Hand-over after the visit to the sprayer builder.

They build a heavy agricultural multirotor and want each arm to end in one complete lift unit: motor, speed controller, navigation lamp, arm clamp and folding propeller. Today they fit these separately, and water gets into the joints between them.

What they need:
- Propeller 56 x 20 inch, clockwise from above, 2,450 rpm at most. It folds by hand for the truck and stays where it is put.
- 27 kg of lift for most of the flight, on no more than 3.2 kW. 520 N for short pulls.
- Supply: 18-cell pack, 69 V nominal, 78.3 V full, 80 A lasting, 200 A peak.
- Arm: carbon tube, 50 mm outside, 46 mm inside. Two 6.5 mm supply leads and one 4.5 mm signal cable (throttle pulse and CAN) run inside it. No cable may show. The fitter must be able to level the unit on the arm.
- Mass 4.26 kg at most, counting 200 g of arm.
- Height 200 mm at most. Body within 250 x 190 mm in plan, propeller aside.
- Spray chemicals and hosing down, IP56, -20 to 50 °C.
- Lamp colour set by the user: red, green or blue.
- The motor must be replaceable without opening the electronics.

Volume is 8,000 a year. They'll sign if our works cost stays under 300 euros a unit.

Our side: we make metal and plastic parts and assemble electromechanical units. Two limits to remember. Our moulding shop can't fill a wall over about 6 mm soundly, and the thinnest electrical sheet we stock is 0.35 mm.

## Design

**What the lift asks of the shaft**

The disc is 1.422 m across, 1.59 m². Moving enough air for 27 kg (265 N) takes 2.2 kW in theory, and 520 N takes 6.0 kW. With blades about 80% as good as theory, that is 15 N m at 1,720 rpm in hover and about 30 N m at 2,450 rpm. I size for 15 lasting and 31 peak. At peak the shaft gives 31 × 257 rad/s = 8.0 kW.

The other large load is spin. A 292 g blade with its centre near 0.29 m pulls on its root with 0.292 × 0.29 × 257² = 5.6 kN.

**Direct drive, and how wide the motor gets**

A 5:1 gearbox would allow a motor of about 6 N m at 12,250 rpm. It also brings gears, oil and more seals into a machine that is hosed down, and the 300 euros don't stretch to that. So the rotor drives the hub directly, with its magnets outside the stator, where the lever is longest.

The stator is 138 mm across and 24.85 mm high: 71 sheets of the stocked 0.35 mm. At 31 N m the shear in the air gap is 31 / (2π × 0.069² × 0.02485) = 42 kPa, and half that in hover. There are 36 slots and 42 poles. At 2,450 rpm the field alternates at 857 Hz, where thinner sheet would run cooler; what the stocked sheet loses has to be worked out.

A winding of 45 rpm/V gives 0.21 N m/A: 71 A in hover and 146 A at peak, through 150 A phase plugs. Top speed needs 54 V of the 69 before losses; whether the rest covers the winding's resistance and inductance at peak, on a sagging pack, is still to be calculated.

**Where the controller goes**

Under the motor, the controller would add its own 45 mm to a unit that is already 181 mm high, and break the 200 mm limit. It sits beside the motor instead, on a shelf over the arm, with 15 fins in the propeller's wash. The rotor ring passes about 2 mm from its wall.

The transistors on a 2 mm board give their heat to a raised face in the die-cast case through a gap filler that cures in place, so nothing bends the board. The logic board plugs on below. Silicone potting fills the case up to the logic board, and a foam gasket closes the rim. The motor stays open, with varnished coils, because it needs the air.

**The path of the lift**

The hub sits on a die-cast rotor cap with four M6 screws on a 40 mm circle. The cap pushes up on the shaft's head. A retainer at the shaft's lower end passes the pull through the inner rings to the upper bearing, and so to a lip in the stator carrier. 520 N is about a tenth of a 6004 bearing's static rating. A wave spring preloads the pair.

The carrier stands on the mount with four M5 screws at 46 mm radius. Torque loads each with 31 / (4 × 0.046) = 168 N.

Five flat spokes carry torque from the cap's rim. As plain cantilevers they see about 30 MPa. Air rises between them, and fifteen vanes throw it out at the rim.

**Holding a tube that must first be levelled**

The arm lies in a saddle under the motor. A cap with four M5 screws and a strap with two squeeze it. At the saddle's mouth 520 N × 0.121 m bends the tube with 63 N m. The 2 mm split never closes, so the screws always grip; for the same reason they are held to 2.5 N m, or they overload the castings. Once the unit is level, the fitter drills the tube through a hole in the cap and drives in a 4 mm spring pin against twist.

Milling the mount would start from about 2 kg of aluminium block. At 8,000 a year and this cost aim it is die-cast A380, as are the clamps, carrier, cap and controller case, and machining is kept to faces, seats and holes.

**Blades that fold and still hold 5.6 kN**

Two blades fold to one side and lie next to each other. Each turns on a 12 mm pin, 48 mm from the axis. Held by the hub alone, the pin would bend at 5,600 N × 8.5 mm / 168 mm³ = 283 MPa. A plate across the tops of both pins brings that down to about 124 MPa. Hub and plate are forged 6061-T6, since they see fatigue in every turn.

The plate slides on the pins. Under each lock nut two disc springs press plate, root and acetal washers together with 1,200 N, which gives 2 × 0.11 × 1,200 N × 11.6 mm = 3 N m of friction. A folded blade's weight turns it with at most 0.292 × 9.81 × 0.24 = 0.7 N m, and 4.5 N at the tip moves it. The blade's neck or heel meets the hub's boss at the ends of travel, 110 degrees one way and 85 the other.

**A thick blade from a shop that moulds thin walls**

Carbon-filled nylon would be stiffer but dearer. I take PA6-GF30 and make the blade thick: 8.5 mm at 200 mm radius, 15 mm at the eye. That is over the 6 mm limit, so it takes two shots: a core round a knurled bronze sleeve, then a skin that welds to the hot core.

Air and spin twist the blade flatter, so the outer half is moulded about 1.8 degrees steeper than 20 inches of pitch.

**Balance**

G6.3 at 2,450 rpm allows the 1.8 kg rotor 44 g mm. The bell takes 8 in each of two planes, by epoxy putty, and the propeller 25. The hub's 0.02 mm of play on the shaft's head can add 584 g × 0.02 mm = 12 from the blades alone, which is too much: that fit must be closer, or the assembled rotor trimmed.

**Leads, assembly and service**

The leads leave the arm through a rubber bush, turn in the guard's nose, run back beside the mount through lined clips and rise through grommets into the case. A two-part nylon guard covers this run, except at a slant from below. Its floor reaches back under the arm's end, and its hood covers the motor's three plugs, just under the rotor ring.

Motor and controller are built and tested apart, then screwed to the mount and joined by three plugs. The arm, with the leads drawn through it, goes in next and the end plug is crimped on. Clamps, guard and propeller follow. The lamp's colour switches sit under its lens, which comes off with two screws.

To change a motor, the propeller, guard and clamp cap come off, three plugs are drawn and four screws undone. A new controller also needs its harness plug cut off and crimped anew.

**Check against the brief**

The model that follows still lacks the wider blades and the closed guard floor asked for below, and the closer hub fit or final trim asked for under Balance. They hold up its release, and so does the hub's fatigue test, for safety's sake.

- Lift in hover: to be tested; I estimate 27 kg at 1,720 rpm. The short pull is missed in the heat: I estimate 54 kg at 2,450 rpm, but only 516 N with the nylon wet and hot, and 516 × 1.09 / 1.225 = 459 N once the air is at 50 °C too. The blades' outer half must be made wider, not steeper, until they pull 520 N there; how much, and whether flutter stays above 3,000 rpm, has to be worked out, and it costs some mass and torque. In that air 520 N takes 6.4 kW in theory and so about 31 N m, all that the motor is sized for, and 146 A of the plugs' 150. Both must be sized again for the wider blades, then tested hot.
- Hover power: to be tested. The shaft takes 2.7 kW, so motor and controller must reach 84% together; in the thinner air at 50 °C it takes 2.86 kW, and they must reach 89%.
- Propeller: diameter met, 1,422 mm. Direction met: the raised edges lead clockwise. Pitch under load to be tested; I expect 515 to 560 mm at 2,450 rpm. The speed limit rests on the controller's setting, also to be tested; flutter is expected only above 3,000 rpm.
- Folding by hand and staying put: to be tested; set at 3 N m.
- Supply: to be tested. If hover keeps to its 3.2 kW it draws 3,200 / 69 = 46 A; the peak takes 115 A before losses. The bridge stops braking at 84 V, above the full pack.
- Mass: missed. I estimate 4.67 kg with the arm, 10% over; the thick blades and 150 g of potting are part of it. I see no cheap way to take out 0.41 kg; will the buyer accept it, and the grams that the wider blades add?
- Height met, 181 of 200 mm. Plan met, 220 x 166 of 250 x 190 mm, over the lamp's lens.
- Arm fit: met, with a 50 mm saddle and a bush for the 46 mm bore and three leads. Levelling: met, as the tube turns until clamped. Motor exchange: met, its plugs are outside the case.
- Lamp colours: to be tested, above all their brightness through the opal lens. The lamp board has three lights, each with red, green and blue, and one switch for each colour.
- Hidden cables: missed at a slant from below. Between clamp cap and strap the guard's floor stops 31 mm from the arm's axis, and the leads run 46 mm out; slits round the cap show them too. The floor must close up to arm and cap. A floor that ended at the guard's nose would show the leads from straight below, in a gap of about 6 mm before the bush; it runs on to 4 mm behind the bush's face. Without the hood, one phase plug with the end of its lead, and slivers of the other two plugs, would show from above between rotor and controller; the hood ends about 1 mm from the controller's wall and covers them. The motor's air is to be tested with it.
- IP56 and -20 to 50 °C: to be tested, above all the open motor and the bus capacitors, whose cores I expect near 100 °C. Spray chemicals: not shown; the polycarbonate lens and EPDM seals must be checked against what the buyer sprays.
- Cost: not costed, which must be done before we promise 300 euros. Castings, stocked sheet, glass-filled nylon and the missing gearbox serve it.
- Shop limits: sheet met; blade walls are held to about 6 mm, with sound filling to be tested.

The hub's fillets are the part to watch in fast forward flight. In a hub 9 mm thick they would see an estimated 58 MPa at 15 m/s against a fatigue limit near 77. A crack there throws a blade, so this factor of 1.3 is too little: I allow at most 77 / 1.5 = 51 MPa. The hub is therefore 12 mm thick, which brings the bending down to 58 × (9 / 12)² = 33 MPa and costs 3 mm of height and about 46 g. The room up to 51 MPa is for the wider blades, and for a fillet that is sharper against the thicker hub. The sum has to be done again with those blades on, and the hub must pass a fatigue test.

design.py (build123d, millimetres) builds the pieces and their assembly, and ends with product, the parts list, where each made piece names the folder of its shop programs. Its other words: bodies: what moves as one, the first standing still; joins: how the copies of a body hold; joints: a tree, each at 0 in the pose drawn; holds_by: the pair that keeps a setting, or hand, or load; flexible: thin and springy; stops: copies that meet at the end of a range; cables: drawn only; order: each copy with the way it comes from, and how far; show: about six seconds of the product at work; stands: false if it is held, hung or bolted down; mounted: what a wall, door or bench holds; part_of: the larger machine; in_place: wound, tied or threaded where it sits; carries: the load of its use; yearly: how many are made in a year; spec: the ratings, loads, sizes and flows of such a product; drives: what moves each axis; tools: tool points with their payload; tolerances: datums, sizes and fits that matter, by piece. Part 1 of 3:

FILE: design.py
"""X13 rotor drive: outrunner, speed controller, lamp, arm clamp and folding 56 x 20 inch propeller, turning clockwise."""
import functools
import math

from build123d import *


# ---------------------------------------------------------------- general
DRAFT = 1.5  # die castings
WALL = 2.5  # die castings
STOCK = 0.5  # left on cast faces that are machined
LEAD = 0.5  # lead-in chamfers
CLEAR = {3: 3.4, 4: 4.5, 5: 5.5, 6: 6.6}
PITCH = {3: 0.5, 4: 0.7, 5: 0.8, 6: 1.0, 8: 1.25}
FOAM, FOAM_SQUEEZED = 2.0, 1.3  # the gaskets of case and lens, free and fitted

# ---------------------------------------------------------------- arm and mount (origin on the floor, under the rotor)
ARM_D, ARM_BORE = 50, 46  # standard 50 mm carbon arm tube
ARM_Z, ARM_STOP, ARM_LENGTH = 28, -27, 430  # both ends
BUSH_FLANGE, BUSH_WEB, BUSH_L, BUSH_GRIP = 2, 5, 12, 0.4  # the rubber bush in the arm's end
ARM_END = ARM_STOP + BUSH_FLANGE
SUPPLY_IN_ARM, SIGNAL_IN_ARM = [(6, 2), (-6, 2)], (-4, 9)  # the leads' y and z from the arm's axis
SPLIT = 1  # half the gap between mount and clamps
MOTOR_Z, SHELF_Z, SHELF_T = 72, 57, 3  # shelf
TROUGH_X, TROUGH_W = (-30, 121), 60
RAMP_X, SHELF_FACE_X = (47, 64), 70  # the walls fall from the motor's seat to the shelf
TROUGH_POCKETS = [(-27.5, 27.5), (30, 75.5), (79, 118)]
POCKET_FLOOR_Z = 43
EAR_W, EAR_T = 16, 6
GUSSET_T, EAR_GUSSET_X = 3.6, 29
DRAINS_X, DRAIN_D, DRAIN_Z, DRAIN_END_Y = (-12, 68), 4.5, 45.4, 25.5  # from the two open pockets
CLIP_X, CLIP_Y, CLIP_Z, CLIP_POST_W = 54, 41.5, 44, 10  # the screw of the leads' clips
CLIP_REACH, CLIP_W, CLIP_TAB, CLIP_BAND = 9, 9, 1, 1.25
CLAMP_Y, CAP_SCREWS_X, STRAP_X = 32, (3, 40), 106
CLAMP_T, CLAMP_SHELL, COLUMN_D = 6, 3, 12.4
CAP_X, CAP_W, CAP_RAIL_Z = (-6, 49), 98, 5.5
STRAP_W = 20
CAP_KNEE, STRAP_KNEE, RUN_OUT = (29, CAP_RAIL_Z), (16, 3.5), (9, 0.5)  # y and z of the clamps' ribs, which run out under the shell
ARM_PIN_X, ARM_PIN_D = 21.5, 4
FOOT_SCREWS = [(-24, 39), (111, 41)]  # guard to clamp cap, guard to strap
FOOT_BOSS_Z, FOOT_BOSS_D = 3.5, 9.4
FLANK_X, FLANK_Z, LUG_Y, LUG_W = 26, 62, 58, 9.5  # the screw in each flank of the guard

# ---------------------------------------------------------------- guard
GUARD_WALL, GUARD_DRAFT, NOSE_DRAFT, SHUT_OFF = 2, 1, 4, 3
# z, nose x, half width at the motor, nose radius, half width at the controller, rear x
GUARD_LEVELS = [(-1, -61, 48.5, 20, 48.5, 120), (14, -69, 54.5, 36, 52.5, 123.5), (32, -76, 67, 56, 57.5, 127),
                (50, -80.5, 78, 73, 60.7, 129.3), (64, -83, 83, 79, 61, 129.6)]
GUARD_SHOULDER = (83, -73.5, 73.5, 70, 53, 129.6)
GUARD_WAIST = [(0, 1), (15, 0.94), (30, 0.75), (45, 0.51), (60, 0.27), (75, 0.07), (90, 0), (105, 0)]  # x, share of the bulge
GUARD_CORNER = 6
GUARD_TOP, GUARD_STEP_X, GUARD_STEP_Z, BELLY_Z = 81.8, 74.5, 66, 7
FEET_X = (-16, -13, 97, 102)  # the front foot ends, the belly starts and ends, the rear foot starts
GUARD_MOUTH_D, GUARD_SLOT_Y, GUARD_HEEL_Y, GUARD_LEADS_Y = 138, 31, 15, 46
NOTCH_Z, POCKET_D = 13, 10
HOOD_X, HOOD_Y = (45, 75.3), 49  # over the phase plugs, up to the controller's wall

# ---------------------------------------------------------------- motor (origin on the axis, at its foot)
MOTOR_D, MOTOR_H = 148, 63.5
STATOR_D, STATOR_BORE, SLOT_R = 138, 106, 57  # bore and slots
SLOTS, POLES, TOOTH_W, SLOT_MOUTH = 36, 42, 4.8, 2
LAMINATION_T, LAMINATIONS = 0.35, 71
STACK_Z = 17
STACK_H = LAMINATIONS * LAMINATION_T
KEY_W, KEY_H = 3, 1
COIL_R, END_TURN, COIL_GAP, STACK_COAT = (57.4, 66.6), (3.2, 4), 0.15, 0.25
AIR_GAP, MAGNET_W, MAGNET_H, GLUE = 0.5, 9, 25, 0.04
RING_BORE, RING_Z, RING_LIP, RING_EDGE, MAGNET_Z = 144, (11.5, 49), 142, 1.5, STACK_Z  # bore and lip
CAGE_BASE, CAGE_H, CAGE_BORE, CAGE_PLAY = 2, 8, 139.6, 0.1  # the comb that spaces the magnets
CAGE_Z, CAGE_FLAT = MAGNET_Z - CAGE_BASE, 0.5  # the flats keep its gates' scars off the ring
SPIGOT_Z, CAP_BORE_R, CAP_BORE_DRAFT = 43, 68.5, 0.45
CAP_SPOKES, CAP_SPOKE_W, CAP_SPOKE_T, CAP_SKIRT_R = 5, (17, 13), 2.5, (23.5, 31)  # they carry the torque
# Grade G6.3 at 2450 rpm allows the 1.8 kg rotor 44 g mm: 8 in each plane of the bell and 25 in the propeller
BELL_UNBALANCE, PROP_UNBALANCE = 8, 25
PUTTY_ARC, RING_PUTTY_ANGLE, CAP_PUTTY_ANGLE = 24, 200, 38  # the dabs' size and place differ from bell to bell
VENTS, VENT_Z, VENT_PHASE, POST_W, VANE_T = 15, (51, 59), 2, 10, 2.8
RING_PIN_Z, RING_PIN_D = 46.2, 3
RING_PIN_ANGLES = [VENT_PHASE + 72 + 120 * k for k in range(3)]
COVER_TOP, COVER_T, COVER_SCREW_R, COVER_SCREWS = 62, 2, 66, 5  # wall and screws
CAP_HUB_D, PROP_PCD = 53, 40  # propeller seat: four M6 on a 40 circle
SHAFT_D, HEAD_D, HEAD_Z, SHAFT_END = 20, 26, (60.5, 66.5), 4.5
SHAFT_PRESS, SHAFT_HOLLOW, SHAFT_RELIEF, SHAFT_LEAD = 0.05, (12, 34), (2, 0.3), 1
BEARING_D, BEARING_W, BEARING_Z = 42, 12, (3, 33)  # 6004-2RS
BEARING_TOP = BEARING_Z[1] + BEARING_W
CIRCLIP_D, CIRCLIP_T, CIRCLIP_GROOVE, CIRCLIP_PLAY = 44.5, 1.75, 1.85, 0.2  # DIN 472 for a 42 bore
WAVE_H, PRESSED = 2, 0.3  # the wave spring as fitted, and how far a spring is drawn into what it presses
TUBE_D, PILOT_H, LIP_D, TUBE_TOP = 50, 2.5, 36, 47.5
FLANGE_D, FLANGE_Z, SPOKES, SPOKE_TOP = 111, 12, 12, 36
FOOT_R, FOOT_ANGLES = 46, (60, 120, 240, 300)
RETAINER_T = 3

# ---------------------------------------------------------------- propeller (origin on the axis, at the hub's underside)
HUB_Z = MOTOR_Z + MOTOR_H
TIP_R, PIVOT_R = 711, 48
HUB_T, HUB_END_R, HUB_BOSS_D, HUB_BOSS_H = 12, 20, 54, 18
HUB_NECK_D, HUB_FILLET = 53.8, 1.5  # the milled foot of the boss, which stays clear of the folded blade
COUNTERBORE_D, COUNTERBORE_Z = 10.5, 8
HUB_PILOT = HEAD_Z[1] - MOTOR_H + 0.5
FORGE_DRAFT, FORGE_STOCK = 5, 1
ROOT_T, ROOT_R = 15, 20
HEEL = [(-6, 15), (20, 15), (16, 27), (12, 29)]  # behind the eye
GATE_D, GATE_STUB = 4, 0.3
WASHER_D, WASHER_T = 34, 1
SLEEVE_D, SLEEVE_KNURL = 16, (3, 12)
PIN_D, PIN_PLAY, PIN_PRESS, PIN_EDGE = 12, 0.05, 0.045, 0.3
PIN_HEAD_D, PIN_HEAD_H, PIN_SINK_D = 19, 2.5, 20
PIN_THREAD, PIN_END = 8, 45.5
DISC_D, DISC_BORE, DISC_T, DISC_H, DISC_SEAT_D = 18, 8.2, 0.8, 1, 19  # 1.3 high when free; a nested pair gives 1200 N as fitted
PLATE_T, PLATE_END_R, PLATE_WAIST, PLATE_BOSS_D = 4, 17, 18, 25
PLATE_SEAT, TAKE_UP = 5, 0.8  # the spring's seat in the boss, and how far the plate can follow worn washers
RIB_W, RIB_H = 10, 3.5
ROOT_Z = HUB_T + WASHER_T
PLATE_Z = ROOT_Z + ROOT_T + WASHER_T  # the plate slides on the pins, so the nuts set the friction: 3 N m at 1200 N
DISC_Z = PLATE_Z + PLATE_SEAT
PIN_SHOULDER = DISC_Z - TAKE_UP
# radius, leading edge y and z, trailing edge y and z, thickness, thickness at the trailing edge, camber, share of slab
# The blade is solid, 9 to 13% thick with 5.5% of camber; wet and at 50 C it is free of flutter to 3000 rpm
# Air and spin twist it back at full lift, so its outer half is moulded 1.8 degrees steeper than the nominal pitch of 508
BLADE_ROWS = [(48, -18.5, 7.5, 18.5, 7.5, 14, 14, 0, 1), (68, -19, 7.5, 20, 7.5, 14, 14, 0, 1),
              (98, -22, 10, 31, -0.5, 12.5, 6.5, 1.5, 0.5), (130, -28, 13, 44, -12, 10, 1, 3.6, 0),
              (160, -33, 14.5, 49, -13.5, 8.8, 1, 4.4, 0), (200, -36, 15, 51, -12, 8.5, 1, 4.5, 0),
              (250, -37, 15.3, 48, -10.8, 8.5, 1, 4.6, 0), (300, -37, 15, 44, -8.5, 8.5, 1, 4.5, 0),
              (400, -35, 12.5, 33, -3.9, 8.4, 1, 3.9, 0), (500, -33, 8.5, 23, -2.5, 7.2, 1, 3.2, 0),
              (600, -31, 3.4, 15, -4.2, 5.6, 1, 2.6, 0), (640, -29, 0.2, 13, -6.1, 4.6, 1, 2.3, 0),
              (670, -25, -3.7, 12, -8.7, 3.6, 1, 1.9, 0), (695, -19, -9.3, 12, -13.2, 2.6, 1, 1.4, 0),
              (TIP_R, -13, -15.6, 12, -18.6, 2, 1, 0.6, 0)]
# It takes two shots of the same nylon, a core and a skin over it, so that no wall is too thick to freeze without voids
CORE_SHARE, CORE_RIM, CORE_EDGE = 0.4, 2.5, 0.8  # the core's share of the thickness, the skin round its eye, and the bevel of its edges
CORE_ROWS = [(48, 0.09, 0.91), (98, 0.06, 0.91), (130, 0.05, 0.62), (185, 0.05, 0.55), (605, 0.09, 0.42)]  # radius, and the shares of the chord that it spans
CORE_HEEL = [(0, 10), (18.5, 10), (13.8, 25.5), (0, 25.5)]
CORE_KEYS, CORE_KEY_D = range(130, 600, 75), 4  # the skins join through these holes
FOLD = (-110, 85)  # until the blade's neck or its heel meets the hub's boss

# ---------------------------------------------------------------- controller (origin at the middle of the case's gasket face)
CASE_X, CASE_Z = 101, SHELF_Z + FOAM_SQUEEZED
CASE_L, CASE_W, CASE_R, CASE_H = 51, 116, 5, 31
FINS, FIN_PITCH, FIN_T, FIN_TOP, FIN_SLOPE_X = 15, 7.3, 2.7, 43.5, 15
SIDE_RIBS_X = (-16, -9, -2, 5, 12)
CASE_SCREW = (21, 53.5)
CASE_SCREWS = [(x * CASE_SCREW[0], y * CASE_SCREW[1]) for x in (-1, 1) for y in (-1, 1)]
STOP_R, BOSS_R, GASKET_W = 2.9, 4.8, 3.5  # the gasket's stops and the bosses round these screws
PEDESTAL_Z, PAD_X, PAD_W, PAD_T = 27, (-21, -2), 95, 0.8
POWER_L, POWER_W, POWER_T = 43, 108, 2
POWER_Z = PEDESTAL_Z - PAD_T
SPACER_H, BOARD_T, SOCKET_H = 18, 1.6, 4.3
LOGIC_Z = POWER_Z - POWER_T - SPACER_H
LOGIC_X, LOGIC_W, LOGIC_TAB = (-19, 7.5), 86, (-14.5, -6, 53)
# places on the boards, which lie face down: their y is the case's -y
CELLS = (-28, 0, 28)
PHASE_PADS = [(2, c + 9.5) for c in CELLS]
SUPPLY_PADS = [(11, -45.5), (11, 45.5)]
CANS, CAN_D, CAN_H = [(14.3, y) for y in (-34.4, -21.3, -8.2, 8.2, 21.3, 34.4)], 12.5, 20
LINKS = [(3.8, c - 1.5) for c in CELLS] + [(3.8, -38.5)]
LINK_PINS, LINK_BODY = [(x, y) for y in (2, 0, -2) for x in (-1, 1)], (4, 6)
SPACERS = [(-10.3, -49), (-10.3, 49), (3.5, -9.7), (3.5, 18.3)]
WIRE_HOLE, PIN_HOLE, BOARD_HOLE = 4.4, 0.8, 3.2
SIGNAL_PORT, VENT_PORT = (-1, -48), (-3, 48)  # in the shelf
SIGNAL_SOCKET, LAMP_SOCKET = (0.5, 39.3), (3.4, 11.2)
GROMMET_HOLE, SUPPLY_HOLE, GROMMET_RIM, GROMMET_LIP = 8, 9.5, 1.3, 1.5
PHASE_Z, PHASE_HOLE = 12.5, 10
PHASE_SOCKET_D, PHASE_SOCKET_L, PHASE_FLANGE, PHASE_FLANGE_D = 9.9, 13, 1.5, 13  # bonded into the wall, and potted from behind
BULLET_D, BULLET_L, BOOT_D, BOOT_L = 6, 11, 7.5, 7  # the motor's 6 mm bullet plugs
SUPPLY_WIRE, PHASE_WIRE, SIGNAL_WIRE, SIGNAL_CORE, LAMP_WIRE = 6.5, 4.5, 4.5, 0.8, 2
PHASE_BEND, LAMP_BEND = 13.6, 6.2
LENS_W, LENS_H, LENS_D, LENS_R, LENS_WALL = 53, 30, 6, 4, 1.5
LENS_BAND = (50, 12.5, 1.5)
LENS_Z, LAMP_FACE_X, LENS_SCREW_Y = 21.5, 26.5, 19
LAMP_BOARD, LAMP_PORT, LAMP_SCREWS = (46, 23), (0, -7), [(-18.5, -7.7), (18.5, -7.7)]
LAMP_LEDS, COLOUR_SWITCH = [(-10, 0), (0, 0), (10, 0)], (0, 7)
LENS_GASKET_W, SEAL_T = 3, 0.5  # the foam frame, and the washers under the lens screws


# ---------------------------------------------------------------- helpers
def tan(degrees):
    return math.tan(math.radians(degrees))


def polar(r, degrees):
    return r * math.cos(math.radians(degrees)), r * math.sin(math.radians(degrees))


def both(x, y):
    return [(x, -y), (x, y)]


def above(z):
    return Plane.XY.offset(z)


def below(z):
    """A sketch plane at z that faces down."""
    return Plane(origin=(0, 0, z), x_dir=(1, 0, 0), z_dir=(0, 0, -1))


def turned(*profile):
    """A solid of revolution about z from (radius, z) corners."""
    with BuildPart() as part:
        with BuildSketch(Plane.XZ):
            Polygon(*profile, align=None)
        revolve(axis=Axis.Z)
    return part.part


def ring(inner, outer, z0, z1):
    return turned((inner / 2, z0), (outer / 2, z0), (outer / 2, z1), (inner / 2, z1))


def drilled(d, depth, through=False):
    """A drilled hole from z = 0 down, with the 140 degree point unless it goes through."""
    return turned((0, 0), (d / 2, 0), (d / 2, -depth), (0, -depth - (0 if through else d / 2 * tan(20))))


def tapped(m, thread, depth):
    """A blind tapped hole from z = 0 down."""
    core = (m - PITCH[m]) / 2
    return turned((0, 0), (m / 2, 0), (m / 2, -thread), (core, -thread), (core, -depth), (0, -depth - core * tan(20)))


def sunk(m, head, depth):
    """A clearance hole with a 90 degree countersink, from z = 0 down."""
    r = CLEAR[m] / 2
    return turned((0, 1), (head / 2, 1), (head / 2, 0), (r, r - head / 2), (r, -depth), (0, -depth))


def drafted(sketch, z, height, angle):
    """A sketch raised from z, its walls leaning in by the angle."""
    with BuildPart() as part:
        extrude(Pos(0, 0, z) * sketch, amount=height, dir=(0, 0, 1))
        draft([f for f in part.faces() if f.bounding_box().size.Z > height / 2], above(z), angle)
    return part.part


def hanging(sketch, z, depth, angle):
    """The same from z downward."""
    return drafted(sketch, -z, depth, angle).mirror(Plane.XY)


def along_arm(d, x0, x1):
    with BuildPart() as part:
        with BuildSketch(Plane.YZ.offset(x0)):
            with Locations((0, ARM_Z)):
                Circle(d / 2)
        extrude(amount=x1 - x0)
    return part.part


def radial(r, degrees, z):
    """A place on a cylinder, its z pointing outward."""
    return Rot(0, 0, degrees) * Pos(r, 0, z) * Rot(0, 90, 0)


def on_case(places):
    """Board places as the case has them."""
    return [(x, -y) for x, y in places]


def on_shelf(places):
    return [(CASE_X + x, y) for x, y in places]


FLIP = Rot(180, 0, 0)
MOTOR_FEET = [polar(FOOT_R, a) for a in FOOT_ANGLES]
PROP_SCREWS = [polar(PROP_PCD / 2, 45 + 90 * k) for k in range(4)]
COVER_HOLES = [polar(COVER_SCREW_R, VENT_PHASE + 360 / COVER_SCREWS * k) for k in range(COVER_SCREWS)]
PIVOTS = both(0, PIVOT_R)
CAP_SCREWS = [p for x in CAP_SCREWS_X for p in both(x, CLAMP_Y)]
STRAP_SCREWS = both(STRAP_X, CLAMP_Y)
SUPPLY_PORTS, SMALL_PORTS = on_shelf(on_case(SUPPLY_PADS)), on_shelf([SIGNAL_PORT, VENT_PORT])
# hole sizes: thread, length of thread, depth drilled
FOOT_TAP, COLUMN_TAP, SHAFT_TAP = (5, 12, 15), (5, 14, 17), (6, 14, 18)
GUARD_TAP, LUG_TAP, CLIP_TAP, CASE_TAP, SPACER_TAP = (4, 11, 14), (4, 9.2, 10.6), (4, 10.2, 11.5), (4, 10.5, 13), (3, 5, 6.5)


# ---------------------------------------------------------------- propeller
def between(rows, r):
    """The row at radius r, on a smooth curve through the rows that never overshoots them."""
    rates = [[(v - u) / (b[0] - a[0]) for u, v in zip(a, b)] for a, b in zip(rows, rows[1:])]
    slopes = [rates[0], *([2 * p * q / (p + q) if p * q > 0 else 0 for p, q in zip(a, b)] for a, b in zip(rates, rates[1:])), rates[-1]]
    k = max(i for i in range(len(rows) - 1) if rows[i][0] <= r)
    h = rows[k + 1][0] - rows[k][0]
    t = (r - rows[k][0]) / h
    return [(1 + 2 * t) * (1 - t) ** 2 * a + t * (1 - t) ** 2 * h * p + t * t * (3 - 2 * t) * b + t * t * (t - 1) * h * q
            for a, b, p, q in zip(rows[k], rows[k + 1], slopes[k], slopes[k + 1])]


BLADE_STATIONS = [48, 58, 68, 80, 92, 104, 116, 128, 142, 160, *range(185, 640, 30), 655, 672, 686, 699, TIP_R]


def blade_skin(r, s, side):
    """A point on the upper (1) or lower (-1) face at the share s of the chord: a cambered aerofoil, which becomes a slab at the root.
    It is thickest at a fifth of its chord, so that its mass lies close behind its lift."""
    _, y0, z0, y1, z1, thick, tail, camber, slab = between(BLADE_ROWS, r)
    aerofoil = 3.5 * s ** 0.5 * (1 - s) ** 2 * (thick - 0.2 * tail) + tail * s
    plate = math.tanh(6 * s ** 0.5) * (thick + (tail - thick) * s)
    half = (aerofoil + (plate - aerofoil) * slab) / 2
    y = y0 + (y1 - tail / 2 * tan(3) - y0) * s + 0.1 * half * (1 - s) ** 8
    return Vector(r - PIVOT_R, y, z0 + (z1 - z0) * s + 4 * camber * s * (1 - s) + side * half)


def blade_section(r):
    top, bottom = [Edge.make_spline([blade_skin(r, (k / 10) ** 2, side) for k in range(11)], parameters=list(range(11))) for side in (1, -1)]
    edge = (r - PIVOT_R, *between(BLADE_ROWS, r)[3:5])
    return Face(Wire([top, Edge.make_line(top @ 1, edge), Edge.make_line(edge, bottom @ 1), bottom]))


def boss_in_fold(room=0):
    """The cone of the hub's boss at the middle of the root, as the folded blade has it."""
    return Pos(polar(PIVOT_R, 180 - FOLD[1])) * Face(Wire.make_circle(HUB_BOSS_D / 2 - (ROOT_Z + ROOT_T / 2 - HUB_T - FORGE_STOCK) * tan(FORGE_DRAFT) + room))


def gate_stub(eye_r):
    with BuildPart() as stub:
        with BuildSketch(Plane.YZ.offset(-eye_r - GATE_STUB)):
            with Locations((0, ROOT_T / 2)):
                Circle(GATE_D / 2)
        extrude(amount=2)
    return stub.part


@functools.cache
def blade_moulding():
    with BuildSketch() as heel:  # folded, it lies flat on the hub's boss
        Polygon(*HEEL, align=None)
        add(boss_in_fold(), mode=Mode.SUBTRACT)
        fillet(heel.vertices().sort_by(Axis.Y)[-2:], 1.5)
    with BuildPart() as blade:
        loft([blade_section(r) for r in BLADE_STATIONS])
        eye = ROOT_R - ROOT_T / 2 * tan(2)
        add(turned((0, 0), (eye, 0), (ROOT_R, ROOT_T / 2), (eye, ROOT_T), (0, ROOT_T)))
        add(drafted(heel.sketch, ROOT_T / 2, ROOT_T / 2, 2))
        add(hanging(heel.sketch, ROOT_T / 2, ROOT_T / 2, FORGE_DRAFT))
        add(gate_stub(ROOT_R))
    return blade.part


CORE_STATIONS = [r for r in BLADE_STATIONS if r <= CORE_ROWS[-1][0]]


def core_edges(r):
    _, front, rear = between(CORE_ROWS, r)
    return blade_skin(r, front, 0) - (0, CORE_EDGE, 0), blade_skin(r, rear, 0) + (0, CORE_EDGE, 0)


def core_section(r):
    (_, front, rear), (nose, tail) = between(CORE_ROWS, r), core_edges(r)
    top, bottom = [Edge.make_spline([blade_skin(r, front + (rear - front) * k / 5, side * CORE_SHARE) for k in range(6)], parameters=list(range(6))) for side in (1, -1)]
    return Face(Wire([top, Edge.make_line(top @ 1, tail), Edge.make_line(tail, bottom @ 1), bottom, Edge.make_line(bottom @ 0, nose), Edge.make_line(nose, top @ 0)]))


@functools.cache
def core_moulding():
    with BuildSketch() as eye:
        Polygon(*CORE_HEEL, align=None)
        add(boss_in_fold(CORE_RIM), mode=Mode.SUBTRACT)
        Circle(ROOT_R - CORE_RIM)
    with BuildPart() as core:
        loft([core_section(r) for r in CORE_STATIONS])
        add(drafted(eye.sketch, ROOT_T / 2, CORE_SHARE * ROOT_T / 2, 3))
        add(hanging(eye.sketch, ROOT_T / 2, CORE_SHARE * ROOT_T / 2, 3))
        add(gate_stub(ROOT_R - CORE_RIM))
        with Locations(*[sum(core_edges(r), Vector()) / 2 for r in CORE_KEYS]):
            Cylinder(CORE_KEY_D / 2, ROOT_T, mode=Mode.SUBTRACT)
    return core.part


def make_blade_core():
    """The first shot, round the sleeve."""
    with BuildPart() as core:
        add(core_moulding())
        add(ring(0, SLEEVE_D, 0, ROOT_T), mode=Mode.SUBTRACT)
    return core.part


def make_blade():
    """The second shot, which welds to the hot core. Span along x from the pivot, leading edge toward -y."""
    with BuildPart() as blade:
        add(blade_moulding())
        add(core_moulding(), mode=Mode.SUBTRACT)
        add(ring(0, SLEEVE_D, 0, ROOT_T), mode=Mode.SUBTRACT)
    return blade.part


def make_friction_washer():
    with BuildPart() as washer:
        with BuildSketch():
            Circle(WASHER_D / 2)
            Circle(PIN_D / 2 + 0.15, mode=Mode.SUBTRACT)
        extrude(amount=WASHER_T)
    return washer.part


def make_pivot_sleeve():
    """Knurled round its middle, where the nylon grips it."""
    with BuildPart() as sleeve:
        add(ring(PIN_D, SLEEVE_D, 0, ROOT_T))
        chamfer(sleeve.edges().filter_by(GeomType.CIRCLE).group_by(SortBy.RADIUS)[0], PIN_EDGE)
    return sleeve.part


PIN_BLANK = PIN_THREAD - 0.65 * PITCH[PIN_THREAD]  # the thread is rolled up from this
PIN_NECK = PIN_SHOULDER + 1.5
PIN_HEAD = [(PIN_HEAD_D / 2 - PIN_EDGE, 0), (PIN_HEAD_D / 2, PIN_EDGE), (PIN_HEAD_D / 2, PIN_HEAD_H)]
PIN_SHANK = [((PIN_D + PIN_PRESS) / 2, PIN_HEAD_H), ((PIN_D + PIN_PRESS) / 2, HUB_T - LEAD), ((PIN_D - PIN_PLAY) / 2, HUB_T), ((PIN_D - PIN_PLAY) / 2, PIN_SHOULDER - PIN_EDGE)]


def make_pivot_pin():
    """Pressed into the hub from below; sleeve and plate run on its shank."""
    r = PIN_THREAD / 2
    with BuildPart() as pin:
        with BuildSketch(Plane.XZ):
            Polygon((0, 0), *PIN_HEAD, *PIN_SHANK, (PIN_BLANK / 2 + 1, PIN_SHOULDER), (PIN_BLANK / 2, PIN_SHOULDER), (PIN_BLANK / 2, PIN_NECK), (r, PIN_NECK),
                    (r, PIN_END - 0.8), (r - 0.8, PIN_END), (0, PIN_END), align=None)
        revolve(axis=Axis.Z)
    return pin.part


@functools.cache
def hub_forging():
    with BuildPart() as hub:
        with BuildSketch(above(-FORGE_STOCK)) as plan:
            SlotCenterToCenter(2 * PIVOT_R, 2 * HUB_END_R + 1, rotation=90)
            Circle(HUB_BOSS_D / 2 + 4)
            fillet([v for v in plan.vertices() if abs(v.Y) < PIVOT_R - 1 and abs(v.Y) > 1], 15)
        extrude(amount=HUB_T + 2 * FORGE_STOCK, taper=FORGE_DRAFT)
        with BuildSketch(above(HUB_T + FORGE_STOCK)):
            Circle(HUB_BOSS_D / 2)
        extrude(amount=HUB_BOSS_H - HUB_T - FORGE_STOCK, taper=FORGE_DRAFT)
        fillet(hub.edges().filter_by(GeomType.CIRCLE).filter_by_position(Axis.Z, HUB_T + 0.5, HUB_BOSS_H).filter_by(lambda e: e.is_closed), 1)
    return hub.part


def pin_bore(z0, z1):
    """Reamed, with a lead-in at its lower end."""
    return turned((0, z0), (PIN_D / 2 + PIN_EDGE, z0), (PIN_D / 2, z0 + PIN_EDGE), (PIN_D / 2, z1), (0, z1))


def make_hub():
    with BuildPart() as hub:
        add(hub_forging())
        split(bisect_by=Plane.XY, keep=Keep.TOP)
        with BuildSketch(Plane.XZ) as face:  # the washers' face, rounded into the boss
            with Locations((HUB_NECK_D / 2, HUB_T)):
                Rectangle(PIVOT_R, HUB_BOSS_H, align=Align.MIN)
            fillet(face.vertices().sort_by_distance((0, 0, 0))[0], HUB_FILLET)
        revolve(axis=Axis.Z, mode=Mode.SUBTRACT)
        add(turned((0, 0), (HEAD_D / 2 + LEAD, 0), (HEAD_D / 2, LEAD), (HEAD_D / 2, HUB_PILOT), (0, HUB_PILOT)), mode=Mode.SUBTRACT)
        with Locations(*PROP_SCREWS):
            add(ring(0, CLEAR[6], 0, HUB_BOSS_H), mode=Mode.SUBTRACT)
            add(ring(0, COUNTERBORE_D, COUNTERBORE_Z, HUB_BOSS_H), mode=Mode.SUBTRACT)
        with Locations(*PIVOTS):
            add(pin_bore(PIN_HEAD_H, HUB_T), mode=Mode.SUBTRACT)
            add(ring(0, PIN_SINK_D, 0, PIN_HEAD_H), mode=Mode.SUBTRACT)
    return hub.part


@functools.cache
def hub_plate_forging():
    with BuildPart() as plate:
        with BuildSketch(above(-FORGE_STOCK)) as plan:
            Rectangle(PLATE_WAIST, 2 * PIVOT_R)
            with Locations(*PIVOTS):
                Circle(PLATE_END_R)
            fillet([v for v in plan.vertices() if abs(v.Y) < PIVOT_R - 1], 20)
        extrude(amount=PLATE_T + FORGE_STOCK, taper=FORGE_DRAFT)
        with BuildSketch(above(PLATE_T)) as rib:  # from boss to boss
            Rectangle(RIB_W, 2 * PIVOT_R)
            with Locations(*PIVOTS):
                Circle(PLATE_BOSS_D / 2)
            fillet([v for v in rib.vertices() if abs(v.Y) < PIVOT_R - 1], 5)
        extrude(amount=RIB_H, taper=FORGE_DRAFT)
        fillet(plate.edges().filter_by_position(Axis.Z, PLATE_T - 0.01, PLATE_T + RIB_H + 0.01).filter_by(lambda e: e.bounding_box().size.Z < 0.01), 1.2)
    return plate.part


def make_hub_plate():
    with BuildPart() as plate:
        add(hub_plate_forging())
        split(bisect_by=Plane.XY, keep=Keep.TOP)
        with Locations(*PIVOTS):
            add(pin_bore(0, PLATE_SEAT), mode=Mode.SUBTRACT)
            add(ring(0, DISC_SEAT_D, PLATE_SEAT, PLATE_T + RIB_H), mode=Mode.SUBTRACT)
    return plate.part


# ---------------------------------------------------------------- rotor
@functools.cache
def rotor_cap_casting():
    floor, top = VENT_Z
    seat, rim = RING_BORE / 2 + STOCK, MOTOR_D / 2 + STOCK
    with BuildSketch() as fan:  # the vanes pump air out between the posts
        Circle(CAP_HUB_D / 2)
        with PolarLocations(49, VENTS, VENT_PHASE):
            Rectangle(48, VANE_T)
        with Locations(*COVER_HOLES):
            Circle(3.6)
        with PolarLocations(rim - 1.7, VENTS, VENT_PHASE):
            Rectangle(3.4, POST_W)
        fillet(fan.vertices(), 0.8)
    with BuildSketch() as pocket:  # under the propeller's seat, between its screws
        Circle(CAP_HUB_D / 2 - 3)
        Circle(14, mode=Mode.SUBTRACT)
        with Locations(*PROP_SCREWS):
            Circle(6.4, mode=Mode.SUBTRACT)
        add(pocket.faces().sort_by(Axis.X)[-1], mode=Mode.INTERSECT)
        fillet(pocket.vertices().filter_by(lambda v: abs(v.Y) > 1), 1.5)
    with BuildSketch() as spider:  # flat under every third vane, from the hub to the rim
        Circle(CAP_SKIRT_R[1])
        (inner, outer), tip = CAP_SPOKE_W, CAP_BORE_R + 1.5
        with PolarLocations(0, CAP_SPOKES, VENT_PHASE + 360 / VENTS):
            Polygon((CAP_SKIRT_R[0], -inner / 2), (tip, -outer / 2), (tip, outer / 2), (CAP_SKIRT_R[0], inner / 2), align=None)
        fillet([v for v in spider.vertices() if abs(v.Y) > 1 and math.hypot(v.X, v.Y) < CAP_SKIRT_R[1] + 1], 5)
        Circle(CAP_SKIRT_R[0], mode=Mode.SUBTRACT)
    with BuildPart() as cap:
        add(turned((CAP_BORE_R + CAP_BORE_DRAFT, SPIGOT_Z), (seat - 0.1, SPIGOT_Z), (seat + 0.1, RING_Z[1] - STOCK), (rim, RING_Z[1] - STOCK),
                   (rim + 0.2, floor), (CAP_BORE_R, floor)))
        add(hanging(spider.sketch, floor, CAP_SPOKE_T, 4))
        add(drafted(fan.sketch, floor, top - floor, 2.5))
        add(turned((0, top), (CAP_HUB_D / 2 - 0.8, top), (CAP_HUB_D / 2 - 1, MOTOR_H + STOCK), (0, MOTOR_H + STOCK)))
        with PolarLocations(0, 4):
            add(drafted(pocket.sketch, floor, 8.5, 3.5), mode=Mode.SUBTRACT)
        with Locations(*PROP_SCREWS):
            add(turned((0, floor), (1.95, floor), (2.35, MOTOR_H + STOCK), (0, MOTOR_H + STOCK)), mode=Mode.SUBTRACT)
        add(turned((0, BEARING_TOP - STOCK), (13.1, BEARING_TOP - STOCK), (13.4, floor), (0, floor)))
        core = SHAFT_D / 2 - 0.3
        add(turned((0, BEARING_TOP - STOCK), (core - 0.05, BEARING_TOP - STOCK), (core - 0.5, floor), (core, HEAD_Z[0] + STOCK),
                   (HEAD_D / 2 - 0.5, HEAD_Z[0] + STOCK), (HEAD_D / 2 - 0.2, MOTOR_H + STOCK), (0, MOTOR_H + STOCK)), mode=Mode.SUBTRACT)
    return cap.part


def make_rotor_cap():
    seat = (RING_BORE - GLUE) / 2
    with BuildPart() as cap:
        add(rotor_cap_casting())
        add(turned((0, BEARING_TOP), (20, BEARING_TOP), (20, SPIGOT_Z), (seat - LEAD, SPIGOT_Z), (seat, SPIGOT_Z + LEAD), (seat, RING_Z[1]),
                   (MOTOR_D / 2, RING_Z[1]), (MOTOR_D / 2, MOTOR_H), (0, MOTOR_H)), mode=Mode.INTERSECT)
        add(turned((0, BEARING_TOP), (SHAFT_D / 2, BEARING_TOP), (SHAFT_D / 2, HEAD_Z[0] - LEAD), (SHAFT_D / 2 + LEAD, HEAD_Z[0]),
                   (HEAD_D / 2 + 0.2, HEAD_Z[0]), (HEAD_D / 2 + 0.2, MOTOR_H), (0, MOTOR_H)), mode=Mode.SUBTRACT)
        with Locations(*PROP_SCREWS):
            add(ring(0, 6, VENT_Z[0], MOTOR_H), mode=Mode.SUBTRACT)
        with Locations(*COVER_HOLES):
            add(ring(0, 3, *VENT_Z), mode=Mode.SUBTRACT)
        with Locations(*[radial(MOTOR_D / 2, a, RING_PIN_Z) for a in RING_PIN_ANGLES]):
            add(drilled(RING_PIN_D, 8, True), mode=Mode.SUBTRACT)
    return cap.part


def make_fan_cover():
    r, eye, low, inside = MOTOR_D / 2, CAP_HUB_D / 2 - 0.5, VENT_Z[1], COVER_TOP - COVER_T
    with BuildPart() as cover:
        add(turned((eye, low), (eye + 0.1, COVER_TOP), (r - 1.5, COVER_TOP), (r - 0.05, COVER_TOP - 1), (r, low), (r - 2, low),
                   (r - 2.5, inside), (eye + 2.5, inside), (eye + 2, low)))
        with Locations(*COVER_HOLES):
            add(turned((0, low), (3.6, low), (4, inside), (0, inside)))
        with Locations(*[(x, y, COVER_TOP) for x, y in COVER_HOLES]):
            add(sunk(3, 6.8, 4), mode=Mode.SUBTRACT)
    return cover.part


def make_rotor_ring():
    (low, top), r, bore = RING_Z, MOTOR_D / 2, RING_BORE / 2
    with BuildPart() as yoke:
        add(turned((RING_LIP / 2, low), (r - RING_EDGE, low), (r, low + RING_EDGE), (r, top), (bore + LEAD, top), (bore, top - LEAD),
                   (bore, CAGE_Z), (RING_LIP / 2, CAGE_Z)))
        with Locations(*[radial(r + 1, a, RING_PIN_Z) for a in RING_PIN_ANGLES]):
            add(drilled(RING_PIN_D, 5, True), mode=Mode.SUBTRACT)
    return yoke.part


def make_magnet_cage():
    """It lies on the ring's lip; the magnets stand on its base, between its teeth."""
    inner, outer = CAGE_BORE / 2, (RING_BORE - CAGE_PLAY) / 2
    with BuildPart() as cage:
        add(turned((inner, 0), (outer, 0), (outer - 0.1, CAGE_H), (inner + 0.1, CAGE_H)))
        with BuildSketch(Plane.XZ):
            flat = outer - CAGE_FLAT
            Polygon((-flat, 0), (flat, 0), (flat - 0.1, CAGE_H), (0.1 - flat, CAGE_H), align=None)
        extrude(amount=RING_BORE, both=True, mode=Mode.INTERSECT)
        with BuildSketch(above(CAGE_BASE)):
            with PolarLocations((inner + outer) / 2, POLES):
                Rectangle(4, MAGNET_W + CAGE_PLAY)
        extrude(amount=CAGE_H - CAGE_BASE, taper=-0.7, mode=Mode.SUBTRACT)
    return cage.part


def putty(*section):
    """A dab in a bore of the bell, where its spin presses it on."""
    with BuildPart() as dab:
        with BuildSketch(Plane.XZ):
            Polygon(*section, align=None)
        revolve(axis=Axis.Z, revolution_arc=PUTTY_ARC)
    return dab.part


def make_ring_putty():
    r, low = RING_LIP / 2, RING_Z[0]
    return putty((r, low), (r, CAGE_Z), (r - 1.2, CAGE_Z), (r - 1.2, low + 0.5))


def make_cap_putty():
    r, top = CAP_BORE_R, VENT_Z[0]
    return putty((r + CAP_BORE_DRAFT / 2, (top + SPIGOT_Z) / 2), (r, top), (r - 1.5, top - 0.5), (r - 1.5, top - 3.5))


def make_magnet():
    with BuildPart() as magnet:
        with BuildSketch():
            Circle((RING_BORE - GLUE) / 2)
            Circle(STATOR_D / 2 + AIR_GAP, mode=Mode.SUBTRACT)
            Rectangle(MOTOR_D, MAGNET_W, align=(Align.MIN, Align.CENTER), mode=Mode.INTERSECT)
        extrude(amount=MAGNET_H)
    return magnet.part


SHAFT_PROFILE = [(SHAFT_D / 2 - SHAFT_LEAD, SHAFT_END), (SHAFT_D / 2, SHAFT_END + SHAFT_LEAD), (SHAFT_D / 2, BEARING_TOP + 1),
                 ((SHAFT_D + SHAFT_PRESS) / 2, BEARING_TOP + 2), ((SHAFT_D + SHAFT_PRESS) / 2, HEAD_Z[0] - SHAFT_RELIEF[0]),
                 (SHAFT_D / 2 - SHAFT_RELIEF[1], HEAD_Z[0] - SHAFT_RELIEF[0]), (SHAFT_D / 2 - SHAFT_RELIEF[1], HEAD_Z[0]),
                 (HEAD_D / 2 - 0.02, HEAD_Z[0]), (HEAD_D / 2 - 0.02, HEAD_Z[1] - LEAD), (HEAD_D / 2 - 0.02 - LEAD, HEAD_Z[1])]


def make_shaft():
    with BuildPart() as shaft:
        add(turned((0, SHAFT_END), *SHAFT_PROFILE, (0, HEAD_Z[1])))
        add(Pos(0, 0, HEAD_Z[1]) * drilled(*SHAFT_HOLLOW), mode=Mode.SUBTRACT)
        add(Pos(0, 0, SHAFT_END) * FLIP * tapped(*SHAFT_TAP), mode=Mode.SUBTRACT)
    return shaft.part


SPACER_BORE, SPACER_D, SPACER_L = SHAFT_D + 0.2, 25, BEARING_Z[1] - BEARING_Z[0] - BEARING_W


def make_bearing_spacer():
    with BuildPart() as spacer:
        add(ring(SPACER_BORE, SPACER_D, 0, SPACER_L))
        chamfer(spacer.edges().filter_by(GeomType.CIRCLE), 0.3)
    return spacer.part


OUTER_SPACER_BORE, OUTER_SPACER_D, OUTER_SPACER_L = 37, BEARING_D - 0.4, SPACER_L - WAVE_H  # with the wave spring it pushes the outer rings apart
PILOT_BORE, PILOT_W = SPACER_D + 1.2, 4  # its rib holds the inner spacer within reach of the shaft's lead


def make_outer_spacer():
    with BuildPart() as spacer:
        add(ring(OUTER_SPACER_BORE, OUTER_SPACER_D, 0, OUTER_SPACER_L))
        chamfer(spacer.edges().filter_by(GeomType.CIRCLE), 0.3)
        add(ring(PILOT_BORE, OUTER_SPACER_BORE, (OUTER_SPACER_L - PILOT_W) / 2, (OUTER_SPACER_L + PILOT_W) / 2))
        chamfer(spacer.edges().filter_by(GeomType.CIRCLE).group_by(SortBy.RADIUS)[0], 0.3)
    return spacer.part


RETAINER_PROFILE = [(HEAD_D / 2 - LEAD, 0), (HEAD_D / 2, LEAD), (HEAD_D / 2, RETAINER_T), (SHAFT_D / 2 - 0.1, RETAINER_T),
                    (SHAFT_D / 2 - 0.1, RETAINER_T + 0.7), (SHAFT_D / 2 - 0.4, RETAINER_T + 1)]


def make_retainer():
    with BuildPart() as retainer:
        add(turned((0, 0), *RETAINER_PROFILE, (0, RETAINER_T + 1)))
        add(ring(0, CLEAR[6], 0, RETAINER_T + 1), mode=Mode.SUBTRACT)
    return retainer.part


# ---------------------------------------------------------------- stator
def slot_outline():
    """One slot about +x as (x, y, corner radius), open past the stator's rim."""
    half = 180 / SLOTS
    flank = [(polar(a, half)[0] + polar(TOOTH_W / 2, half - 90)[0], polar(a, half)[1] + polar(TOOTH_W / 2, half - 90)[1], 0.5)
             for a in (SLOT_R, STATOR_D / 2 - 2)]
    side = [*flank, (STATOR_D / 2 - 1.1, SLOT_MOUTH / 2, 0), (STATOR_D / 2 + 1, SLOT_MOUTH / 2, 0)]
    return [(x, -y, r) for x, y, r in side] + side[::-1]


@functools.cache
def slot_sketch():
    with BuildSketch() as slot:
        corners = slot_outline()
        Polygon(*[c[:2] for c in corners], align=None)
        fillet([v for v in slot.vertices() if abs(v.Y) > SLOT_MOUTH], corners[0][2])
    return slot.sketch


@functools.cache
def lamination_sketch():
    with BuildSketch() as sheet:
        Circle(STATOR_D / 2)
        Circle(STATOR_BORE / 2, mode=Mode.SUBTRACT)
        with PolarLocations(0, SLOTS, 180 / SLOTS):
            add(slot_sketch(), mode=Mode.SUBTRACT)
        with Locations((STATOR_BORE / 2, 0)):
            RectangleRounded(2 * KEY_H, KEY_W, 0.4)
    return sheet.sketch


def make_lamination():
    with BuildPart() as lamination:
        extrude(lamination_sketch(), amount=LAMINATION_T)
    return lamination.part


def make_stack_coat():
    """Epoxy on the slots' walls and on both ends of the teeth, so that the wire touches no steel; the bore and the rim are masked."""
    with BuildSketch() as window:
        add(slot_sketch())
        offset(amount=-STACK_COAT, kind=Kind.INTERSECTION)
    with BuildPart() as coat:
        with BuildSketch(above(-STACK_COAT)):
            Circle(STATOR_D / 2 - 0.5)
            Circle(FLANGE_D / 2 + 0.3, mode=Mode.SUBTRACT)
            with PolarLocations(0, SLOTS, 180 / SLOTS):
                add(window.sketch, mode=Mode.SUBTRACT)
        extrude(amount=STACK_H + 2 * STACK_COAT)
        extrude(lamination_sketch(), amount=STACK_H, mode=Mode.SUBTRACT)
    return coat.part


def make_stator_winding():
    """Thirty-six tooth coils in star, joined by their crossovers under the stack."""
    with BuildPart() as coil:
        for r, turn in zip(COIL_R, END_TURN):
            with BuildSketch(Plane.YZ.offset(r)):
                with Locations((0, STACK_H / 2)):
                    RectangleRounded(2 * (r * tan(180 / SLOTS) - COIL_GAP), STACK_H + 2 * turn, turn)
        loft(ruled=True)
        with Locations((COIL_R[0], 0, STACK_H / 2)):
            Box(30, TOOTH_W + 2 * STACK_COAT, STACK_H + 2 * STACK_COAT, mode=Mode.SUBTRACT)
    with BuildPart() as winding:
        add(ring(2 * COIL_R[0] + 3, 2 * COIL_R[1] - 5, -4.6, -2.4))
        with PolarLocations(0, SLOTS):
            add(coil.part)
    return winding.part


@functools.cache
def stator_carrier_casting():
    top, seat, tube = STACK_Z + MAGNET_H, STATOR_BORE / 2, TUBE_D / 2
    with BuildPart() as carrier:
        add(turned((0, -PILOT_H - STOCK), (tube + 0.3, -PILOT_H - STOCK), (tube + 0.7, FLANGE_Z), (tube - 0.3, TUBE_TOP), (0, TUBE_TOP)))
        add(turned((seat - 2.9, FLANGE_Z), (FLANGE_D / 2 + 0.6, FLANGE_Z), (FLANGE_D / 2 + 0.4, STACK_Z + STOCK), (seat + 0.8, STACK_Z + STOCK),
                   (seat + 0.3, top), (seat - 2, top)))
        with BuildSketch(above(FLANGE_Z)):  # spokes, and short cooling fins between them
            with PolarLocations(38, SPOKES):
                Rectangle(29, 3)
            with PolarLocations(47.4, SPOKES, 180 / SPOKES):
                RectangleRounded(11, 2.6, 1.2)
        extrude(amount=SPOKE_TOP - FLANGE_Z, taper=DRAFT)
        with BuildSketch(above(FLANGE_Z)):  # backs the keyway
            with Locations((seat - 2.5, 0)):
                RectangleRounded(5, KEY_W + 6, 1.2)
        extrude(amount=top - FLANGE_Z, taper=DRAFT)
        with Locations(*MOTOR_FEET):
            add(turned((0, -STOCK), (4.8, -STOCK), (5.2, FLANGE_Z), (5, STACK_Z + 1), (0, STACK_Z + 1)))
            add(turned((0, -STOCK), (1.95, -STOCK), (1.55, FOOT_TAP[2] - 1), (0, FOOT_TAP[2] - 1)), mode=Mode.SUBTRACT)
        core = BEARING_D / 2 - 0.3
        add(turned((0, -PILOT_H - STOCK), (core, -PILOT_H - STOCK), (core - 1.2, BEARING_TOP - STOCK), (LIP_D / 2 + 0.2, BEARING_TOP - STOCK),
                   (LIP_D / 2, TUBE_TOP), (0, TUBE_TOP)), mode=Mode.SUBTRACT)
        with BuildSketch(below(top)):  # keyway
            with Locations((seat + 1.2, 0)):
                Rectangle(2 * KEY_H + 3.3, KEY_W + 0.8)
        extrude(amount=MAGNET_H, taper=0.7, mode=Mode.SUBTRACT)
    return carrier.part


CIRCLIP_Z = BEARING_Z[0] - CIRCLIP_PLAY - CIRCLIP_T


def make_stator_carrier():
    top, seat, tube, bore = STACK_Z + MAGNET_H, (STATOR_BORE - GLUE) / 2, TUBE_D / 2 - 0.02, BEARING_D / 2
    with BuildPart() as carrier:
        add(stator_carrier_casting())
        add(turned((0, -PILOT_H), (tube - LEAD, -PILOT_H), (tube, LEAD - PILOT_H), (tube, 0), (FLANGE_D / 2, 0), (FLANGE_D / 2, STACK_Z),
                   (seat, STACK_Z), (seat, top - LEAD), (seat - LEAD, top), (seat - LEAD, TUBE_TOP), (0, TUBE_TOP)), mode=Mode.INTERSECT)
        add(turned((0, -PILOT_H), (bore + LEAD, -PILOT_H), (bore, LEAD - PILOT_H), (bore, BEARING_TOP), (0, BEARING_TOP)), mode=Mode.SUBTRACT)
        add(ring(0, CIRCLIP_D, CIRCLIP_Z, CIRCLIP_Z + CIRCLIP_GROOVE), mode=Mode.SUBTRACT)
        with Locations(*MOTOR_FEET):
            add(FLIP * tapped(*FOOT_TAP), mode=Mode.SUBTRACT)
    return carrier.part


# ---------------------------------------------------------------- mount and clamps
MOUNT_LOW, CLAMP_TOP = ARM_Z + SPLIT, ARM_Z - SPLIT
COLUMN_CORE_Z = 43


def gussets(xs, top, *corners):
    """Webs across the arm, with draft from z = top down; the (y, z) corners give one side of their outline."""
    with BuildPart() as webs:
        with BuildSketch(below(top)):
            with Locations(*[(x, 0) for x in xs]):
                Rectangle(GUSSET_T, 2 * CAP_W)
        extrude(amount=top - corners[-1][1], taper=DRAFT)
        with BuildSketch(Plane.YZ):
            Polygon(*[(-y, z) for y, z in corners], *corners[::-1], align=None)
        extrude(amount=150, both=True, mode=Mode.INTERSECT)
    return webs.part


def on_flank(x, y, z):
    """A place on the mount's side, its z pointing outward."""
    return Pos(x, y, z) * Rot(-math.copysign(90, y), 0, 0)

@functools.cache
def mount_casting():
    top, shelf = MOTOR_Z + STOCK, SHELF_Z + STOCK
    with BuildPart() as pockets:
        with BuildSketch(below(top)) as plan:
            for x0, x1 in TROUGH_POCKETS:
                with Locations(((x0 + x1) / 2, 0)):
                    Rectangle(x1 - x0, TROUGH_W - 2 * WALL)
            with PolarLocations(TUBE_D / 2 + 3.6, 4):  # four pads centre the motor
                Circle(4.2, mode=Mode.SUBTRACT)
            fillet(plan.vertices(), 3)
        extrude(amount=top - POCKET_FLOOR_Z, taper=DRAFT)
        add(along_arm(ARM_D + 2 * WALL, -50, 150), mode=Mode.SUBTRACT)
    with BuildPart() as mount:
        with BuildSketch(below(top)) as plan:
            with Locations((sum(TROUGH_X) / 2, 0)):
                Rectangle(TROUGH_X[1] - TROUGH_X[0], TROUGH_W)
            with Locations(*CAP_SCREWS, *STRAP_SCREWS):
                Circle(COLUMN_D / 2)
            fillet(plan.vertices(), 2.5)
        extrude(amount=top - MOUNT_LOW, taper=DRAFT)
        with BuildSketch(below(top)):  # ears under the motor's feet
            for x, y in MOTOR_FEET[:2]:
                with Locations((x, 0)):
                    SlotCenterToCenter(2 * y, EAR_W, rotation=90)
        extrude(amount=EAR_T + STOCK, taper=3)
        tip = MOTOR_FEET[0][1] - 2
        add(gussets((-EAR_GUSSET_X, EAR_GUSSET_X), top, (tip, top), (tip - 0.5, MOTOR_Z - EAR_T), (TROUGH_W / 2 - 3, SHELF_Z - 7)))
        with BuildSketch(below(top)):  # posts for the leads' clips
            with Locations(*both(CLIP_X, CLIP_Y + 1.4 - 8)):
                RectangleRounded(CLIP_POST_W, 16, 1.5)
        extrude(amount=top - CLIP_Z + 4.5, taper=DRAFT)
        with BuildSketch(below(top)):  # lugs for the guard
            with Locations(*both(FLANK_X, LUG_Y + 0.6 - 6.8)):
                RectangleRounded(LUG_W, 13.6, 1.5)
        extrude(amount=top - FLANK_Z + 4.5, taper=DRAFT)
        with BuildSketch(Plane.XZ):
            Polygon((RAMP_X[0], top), (RAMP_X[1], shelf), (150, shelf), (150, top), align=None)
        extrude(amount=TROUGH_W, both=True, mode=Mode.SUBTRACT)
        with BuildSketch(below(shelf)):  # the controller's floor
            with Locations((CASE_X, 0)):
                RectangleRounded(CASE_L, CASE_W, CASE_R)
        extrude(amount=SHELF_T + STOCK, taper=3)
        add(pockets.part, mode=Mode.SUBTRACT)
        with Locations(*CAP_SCREWS):
            add(turned((0, COLUMN_CORE_Z), (2.75, COLUMN_CORE_Z), (3.7, top), (0, top)), mode=Mode.SUBTRACT)
        with Locations(*STRAP_SCREWS):
            add(turned((0, COLUMN_CORE_Z + 5.5), (3.2, COLUMN_CORE_Z + 5.5), (3.6, shelf), (0, shelf)), mode=Mode.SUBTRACT)
        with Locations(*CAP_SCREWS, *STRAP_SCREWS):  # cored leads for the drill
            add(turned((0, MOUNT_LOW), (1.95, MOUNT_LOW), (1.65, COLUMN_CORE_Z - 1.5), (0, COLUMN_CORE_Z - 1.5)), mode=Mode.SUBTRACT)
        add(along_arm(ARM_D, -50, 150), mode=Mode.SUBTRACT)
        with BuildSketch(below(ARM_Z + ARM_D / 2 + 1)):  # the arm's stop
            with Locations((ARM_STOP - 1.3, 0)):
                Rectangle(2.6, 14)
        extrude(amount=4, taper=DRAFT)
    return mount.part


def make_mount():
    with BuildPart() as mount:
        add(mount_casting())
        with BuildSketch(Plane.XZ):  # the motor's seat and the gasket's face
            Polygon((-40, MOTOR_Z), (SHELF_FACE_X, MOTOR_Z), (SHELF_FACE_X, SHELF_Z), (150, SHELF_Z), (150, 80), (-40, 80), align=None)
        extrude(amount=70, both=True, mode=Mode.SUBTRACT)
        add(ring(0, TUBE_D, MOTOR_Z - PILOT_H - 1, MOTOR_Z), mode=Mode.SUBTRACT)
        with Locations(*MOTOR_FEET):
            add(ring(0, CLEAR[5], MOTOR_Z - EAR_T, MOTOR_Z), mode=Mode.SUBTRACT)
        with Locations(*CAP_SCREWS):
            add(ring(0, 5, MOUNT_LOW, COLUMN_CORE_Z), mode=Mode.SUBTRACT)
        with Locations(*[(x, y, MOUNT_LOW) for x, y in STRAP_SCREWS]):
            add(FLIP * tapped(*COLUMN_TAP), mode=Mode.SUBTRACT)
        for places, d in ((on_shelf(CASE_SCREWS), CLEAR[4]), (SUPPLY_PORTS, SUPPLY_HOLE), (SMALL_PORTS, GROMMET_HOLE)):
            with Locations(*places):
                add(ring(0, d, SHELF_Z - SHELF_T, SHELF_Z), mode=Mode.SUBTRACT)
        for side in (-1, 1):
            for x, y, z, hole in ((FLANK_X, LUG_Y, FLANK_Z, LUG_TAP), (CLIP_X, CLIP_Y, CLIP_Z, CLIP_TAP)):
                with Locations(on_flank(x, side * y, z)):
                    Box(12, 60, 2, align=(Align.CENTER, Align.CENTER, Align.MIN), mode=Mode.SUBTRACT)
                    add(tapped(*hole), mode=Mode.SUBTRACT)
            with Locations(*[on_flank(x, side * TROUGH_W / 2, DRAIN_Z) for x in DRAINS_X]):
                add(drilled(DRAIN_D, TROUGH_W / 2 - DRAIN_END_Y, True), mode=Mode.SUBTRACT)
    return mount.part


def clamp_shell(x0, x1):
    """The half shell under the arm, with draft on its ends."""
    with BuildPart() as shell:
        with BuildSketch(below(CLAMP_TOP)):
            with Locations(((x0 + x1) / 2, 0)):
                Rectangle(x1 - x0, 2 * ARM_D)
        extrude(amount=CLAMP_TOP + 1, taper=DRAFT)
        add(along_arm(ARM_D + 2 * CLAMP_SHELL, x0 - 1, x1 + 1), mode=Mode.INTERSECT)
    return shell.part


def foot_boss():
    return turned((0, FOOT_BOSS_Z), (FOOT_BOSS_D / 2 - 0.6, FOOT_BOSS_Z), (FOOT_BOSS_D / 2, CLAMP_TOP), (0, CLAMP_TOP))


@functools.cache
def clamp_cap_casting():
    (x0, x1), (foot_x, foot_y) = CAP_X, FOOT_SCREWS[0]
    with BuildPart() as cap:
        with BuildSketch(below(CLAMP_TOP)):
            with Locations(((x0 + x1) / 2, 0)):
                RectangleRounded(x1 - x0, CAP_W, 4)
        extrude(amount=CLAMP_TOP, taper=DRAFT)
        with BuildSketch():
            with Locations(((x0 + x1) / 2, 0)):
                RectangleRounded(x1 - x0 - 4.2, CAP_W - 4.2, 2.7)
        extrude(amount=CLAMP_TOP - WALL, taper=2, mode=Mode.SUBTRACT)
        corners = [(CAP_W, -1), (CAP_W, CAP_RAIL_Z), CAP_KNEE, RUN_OUT]
        with BuildSketch(Plane.YZ):  # the rails' lower edge, and the end walls' down to the shell
            Polygon(*corners, *[(-y, z) for y, z in corners[::-1]], align=None)
        extrude(amount=x1 - x0, both=True, mode=Mode.SUBTRACT)
        add(clamp_shell(x0, x1))
        with BuildSketch(below(CLAMP_TOP)):  # seats of the screws
            with Locations(*[(x, 0) for x in CAP_SCREWS_X]):
                SlotCenterToCenter(2 * CLAMP_Y, 11, rotation=90)
        extrude(amount=CLAMP_T, taper=3)
        with BuildSketch(below(CLAMP_TOP)):  # webs to the guard's bosses
            with Locations(*both((x0 + foot_x) / 2 + 1, foot_y)):
                Rectangle(x0 - foot_x + 2, 3.6)
        extrude(amount=14, taper=DRAFT)
        with Locations(*both(foot_x, foot_y)):
            add(foot_boss())
        add(along_arm(ARM_D, x0 - 1, x1 + 1), mode=Mode.SUBTRACT)
    return cap.part


def make_clamp_cap():
    with BuildPart() as cap:
        add(clamp_cap_casting())
        with Locations(*CAP_SCREWS):
            add(ring(0, CLEAR[5], CLAMP_TOP - CLAMP_T, CLAMP_TOP), mode=Mode.SUBTRACT)
        with Locations(*[(x, y, FOOT_BOSS_Z) for x, y in both(*FOOT_SCREWS[0])]):
            add(FLIP * tapped(*GUARD_TAP), mode=Mode.SUBTRACT)
        with Locations((ARM_PIN_X, 0)):
            add(ring(0, ARM_PIN_D, -1, ARM_Z), mode=Mode.SUBTRACT)
    return cap.part


@functools.cache
def clamp_strap_casting():
    x0, x1 = STRAP_X - STRAP_W / 2, STRAP_X + STRAP_W / 2
    with BuildPart() as strap:
        add(clamp_shell(x0, x1))
        with BuildSketch(below(CLAMP_TOP)):
            with Locations((STRAP_X, 0)):
                RectangleRounded(STRAP_W, 2 * FOOT_SCREWS[1][1] + 2, 3)
        extrude(amount=CLAMP_T, taper=DRAFT)
        inset, tip = GUSSET_T / 2, FOOT_SCREWS[1][1] - 3
        add(gussets((x0 + inset, x1 - inset), CLAMP_TOP, (tip, CLAMP_TOP), (tip - 0.5, CLAMP_TOP - CLAMP_T), STRAP_KNEE, RUN_OUT))
        with Locations(*both(*FOOT_SCREWS[1])):
            add(foot_boss())
        add(along_arm(ARM_D, x0 - 1, x1 + 1), mode=Mode.SUBTRACT)
    return strap.part


def make_clamp_strap():
    with BuildPart() as strap:
        add(clamp_strap_casting())
        with Locations(*STRAP_SCREWS):
            add(ring(0, CLEAR[5], CLAMP_TOP - CLAMP_T, CLAMP_TOP), mode=Mode.SUBTRACT)
        with Locations(*[(x, y, FOOT_BOSS_Z) for x, y in both(*FOOT_SCREWS[1])]):
            add(FLIP * tapped(*GUARD_TAP), mode=Mode.SUBTRACT)
    return strap.part


def make_arm():
    with BuildPart() as arm:
        add(along_arm(ARM_D, ARM_END, ARM_END + ARM_LENGTH))
        add(along_arm(ARM_BORE, ARM_END, ARM_END + ARM_LENGTH), mode=Mode.SUBTRACT)
        with Locations((ARM_PIN_X, 0)):
            add(ring(0, ARM_PIN_D, 0, ARM_Z), mode=Mode.SUBTRACT)  # drilled through the clamp cap once the motor is level
    return arm.part
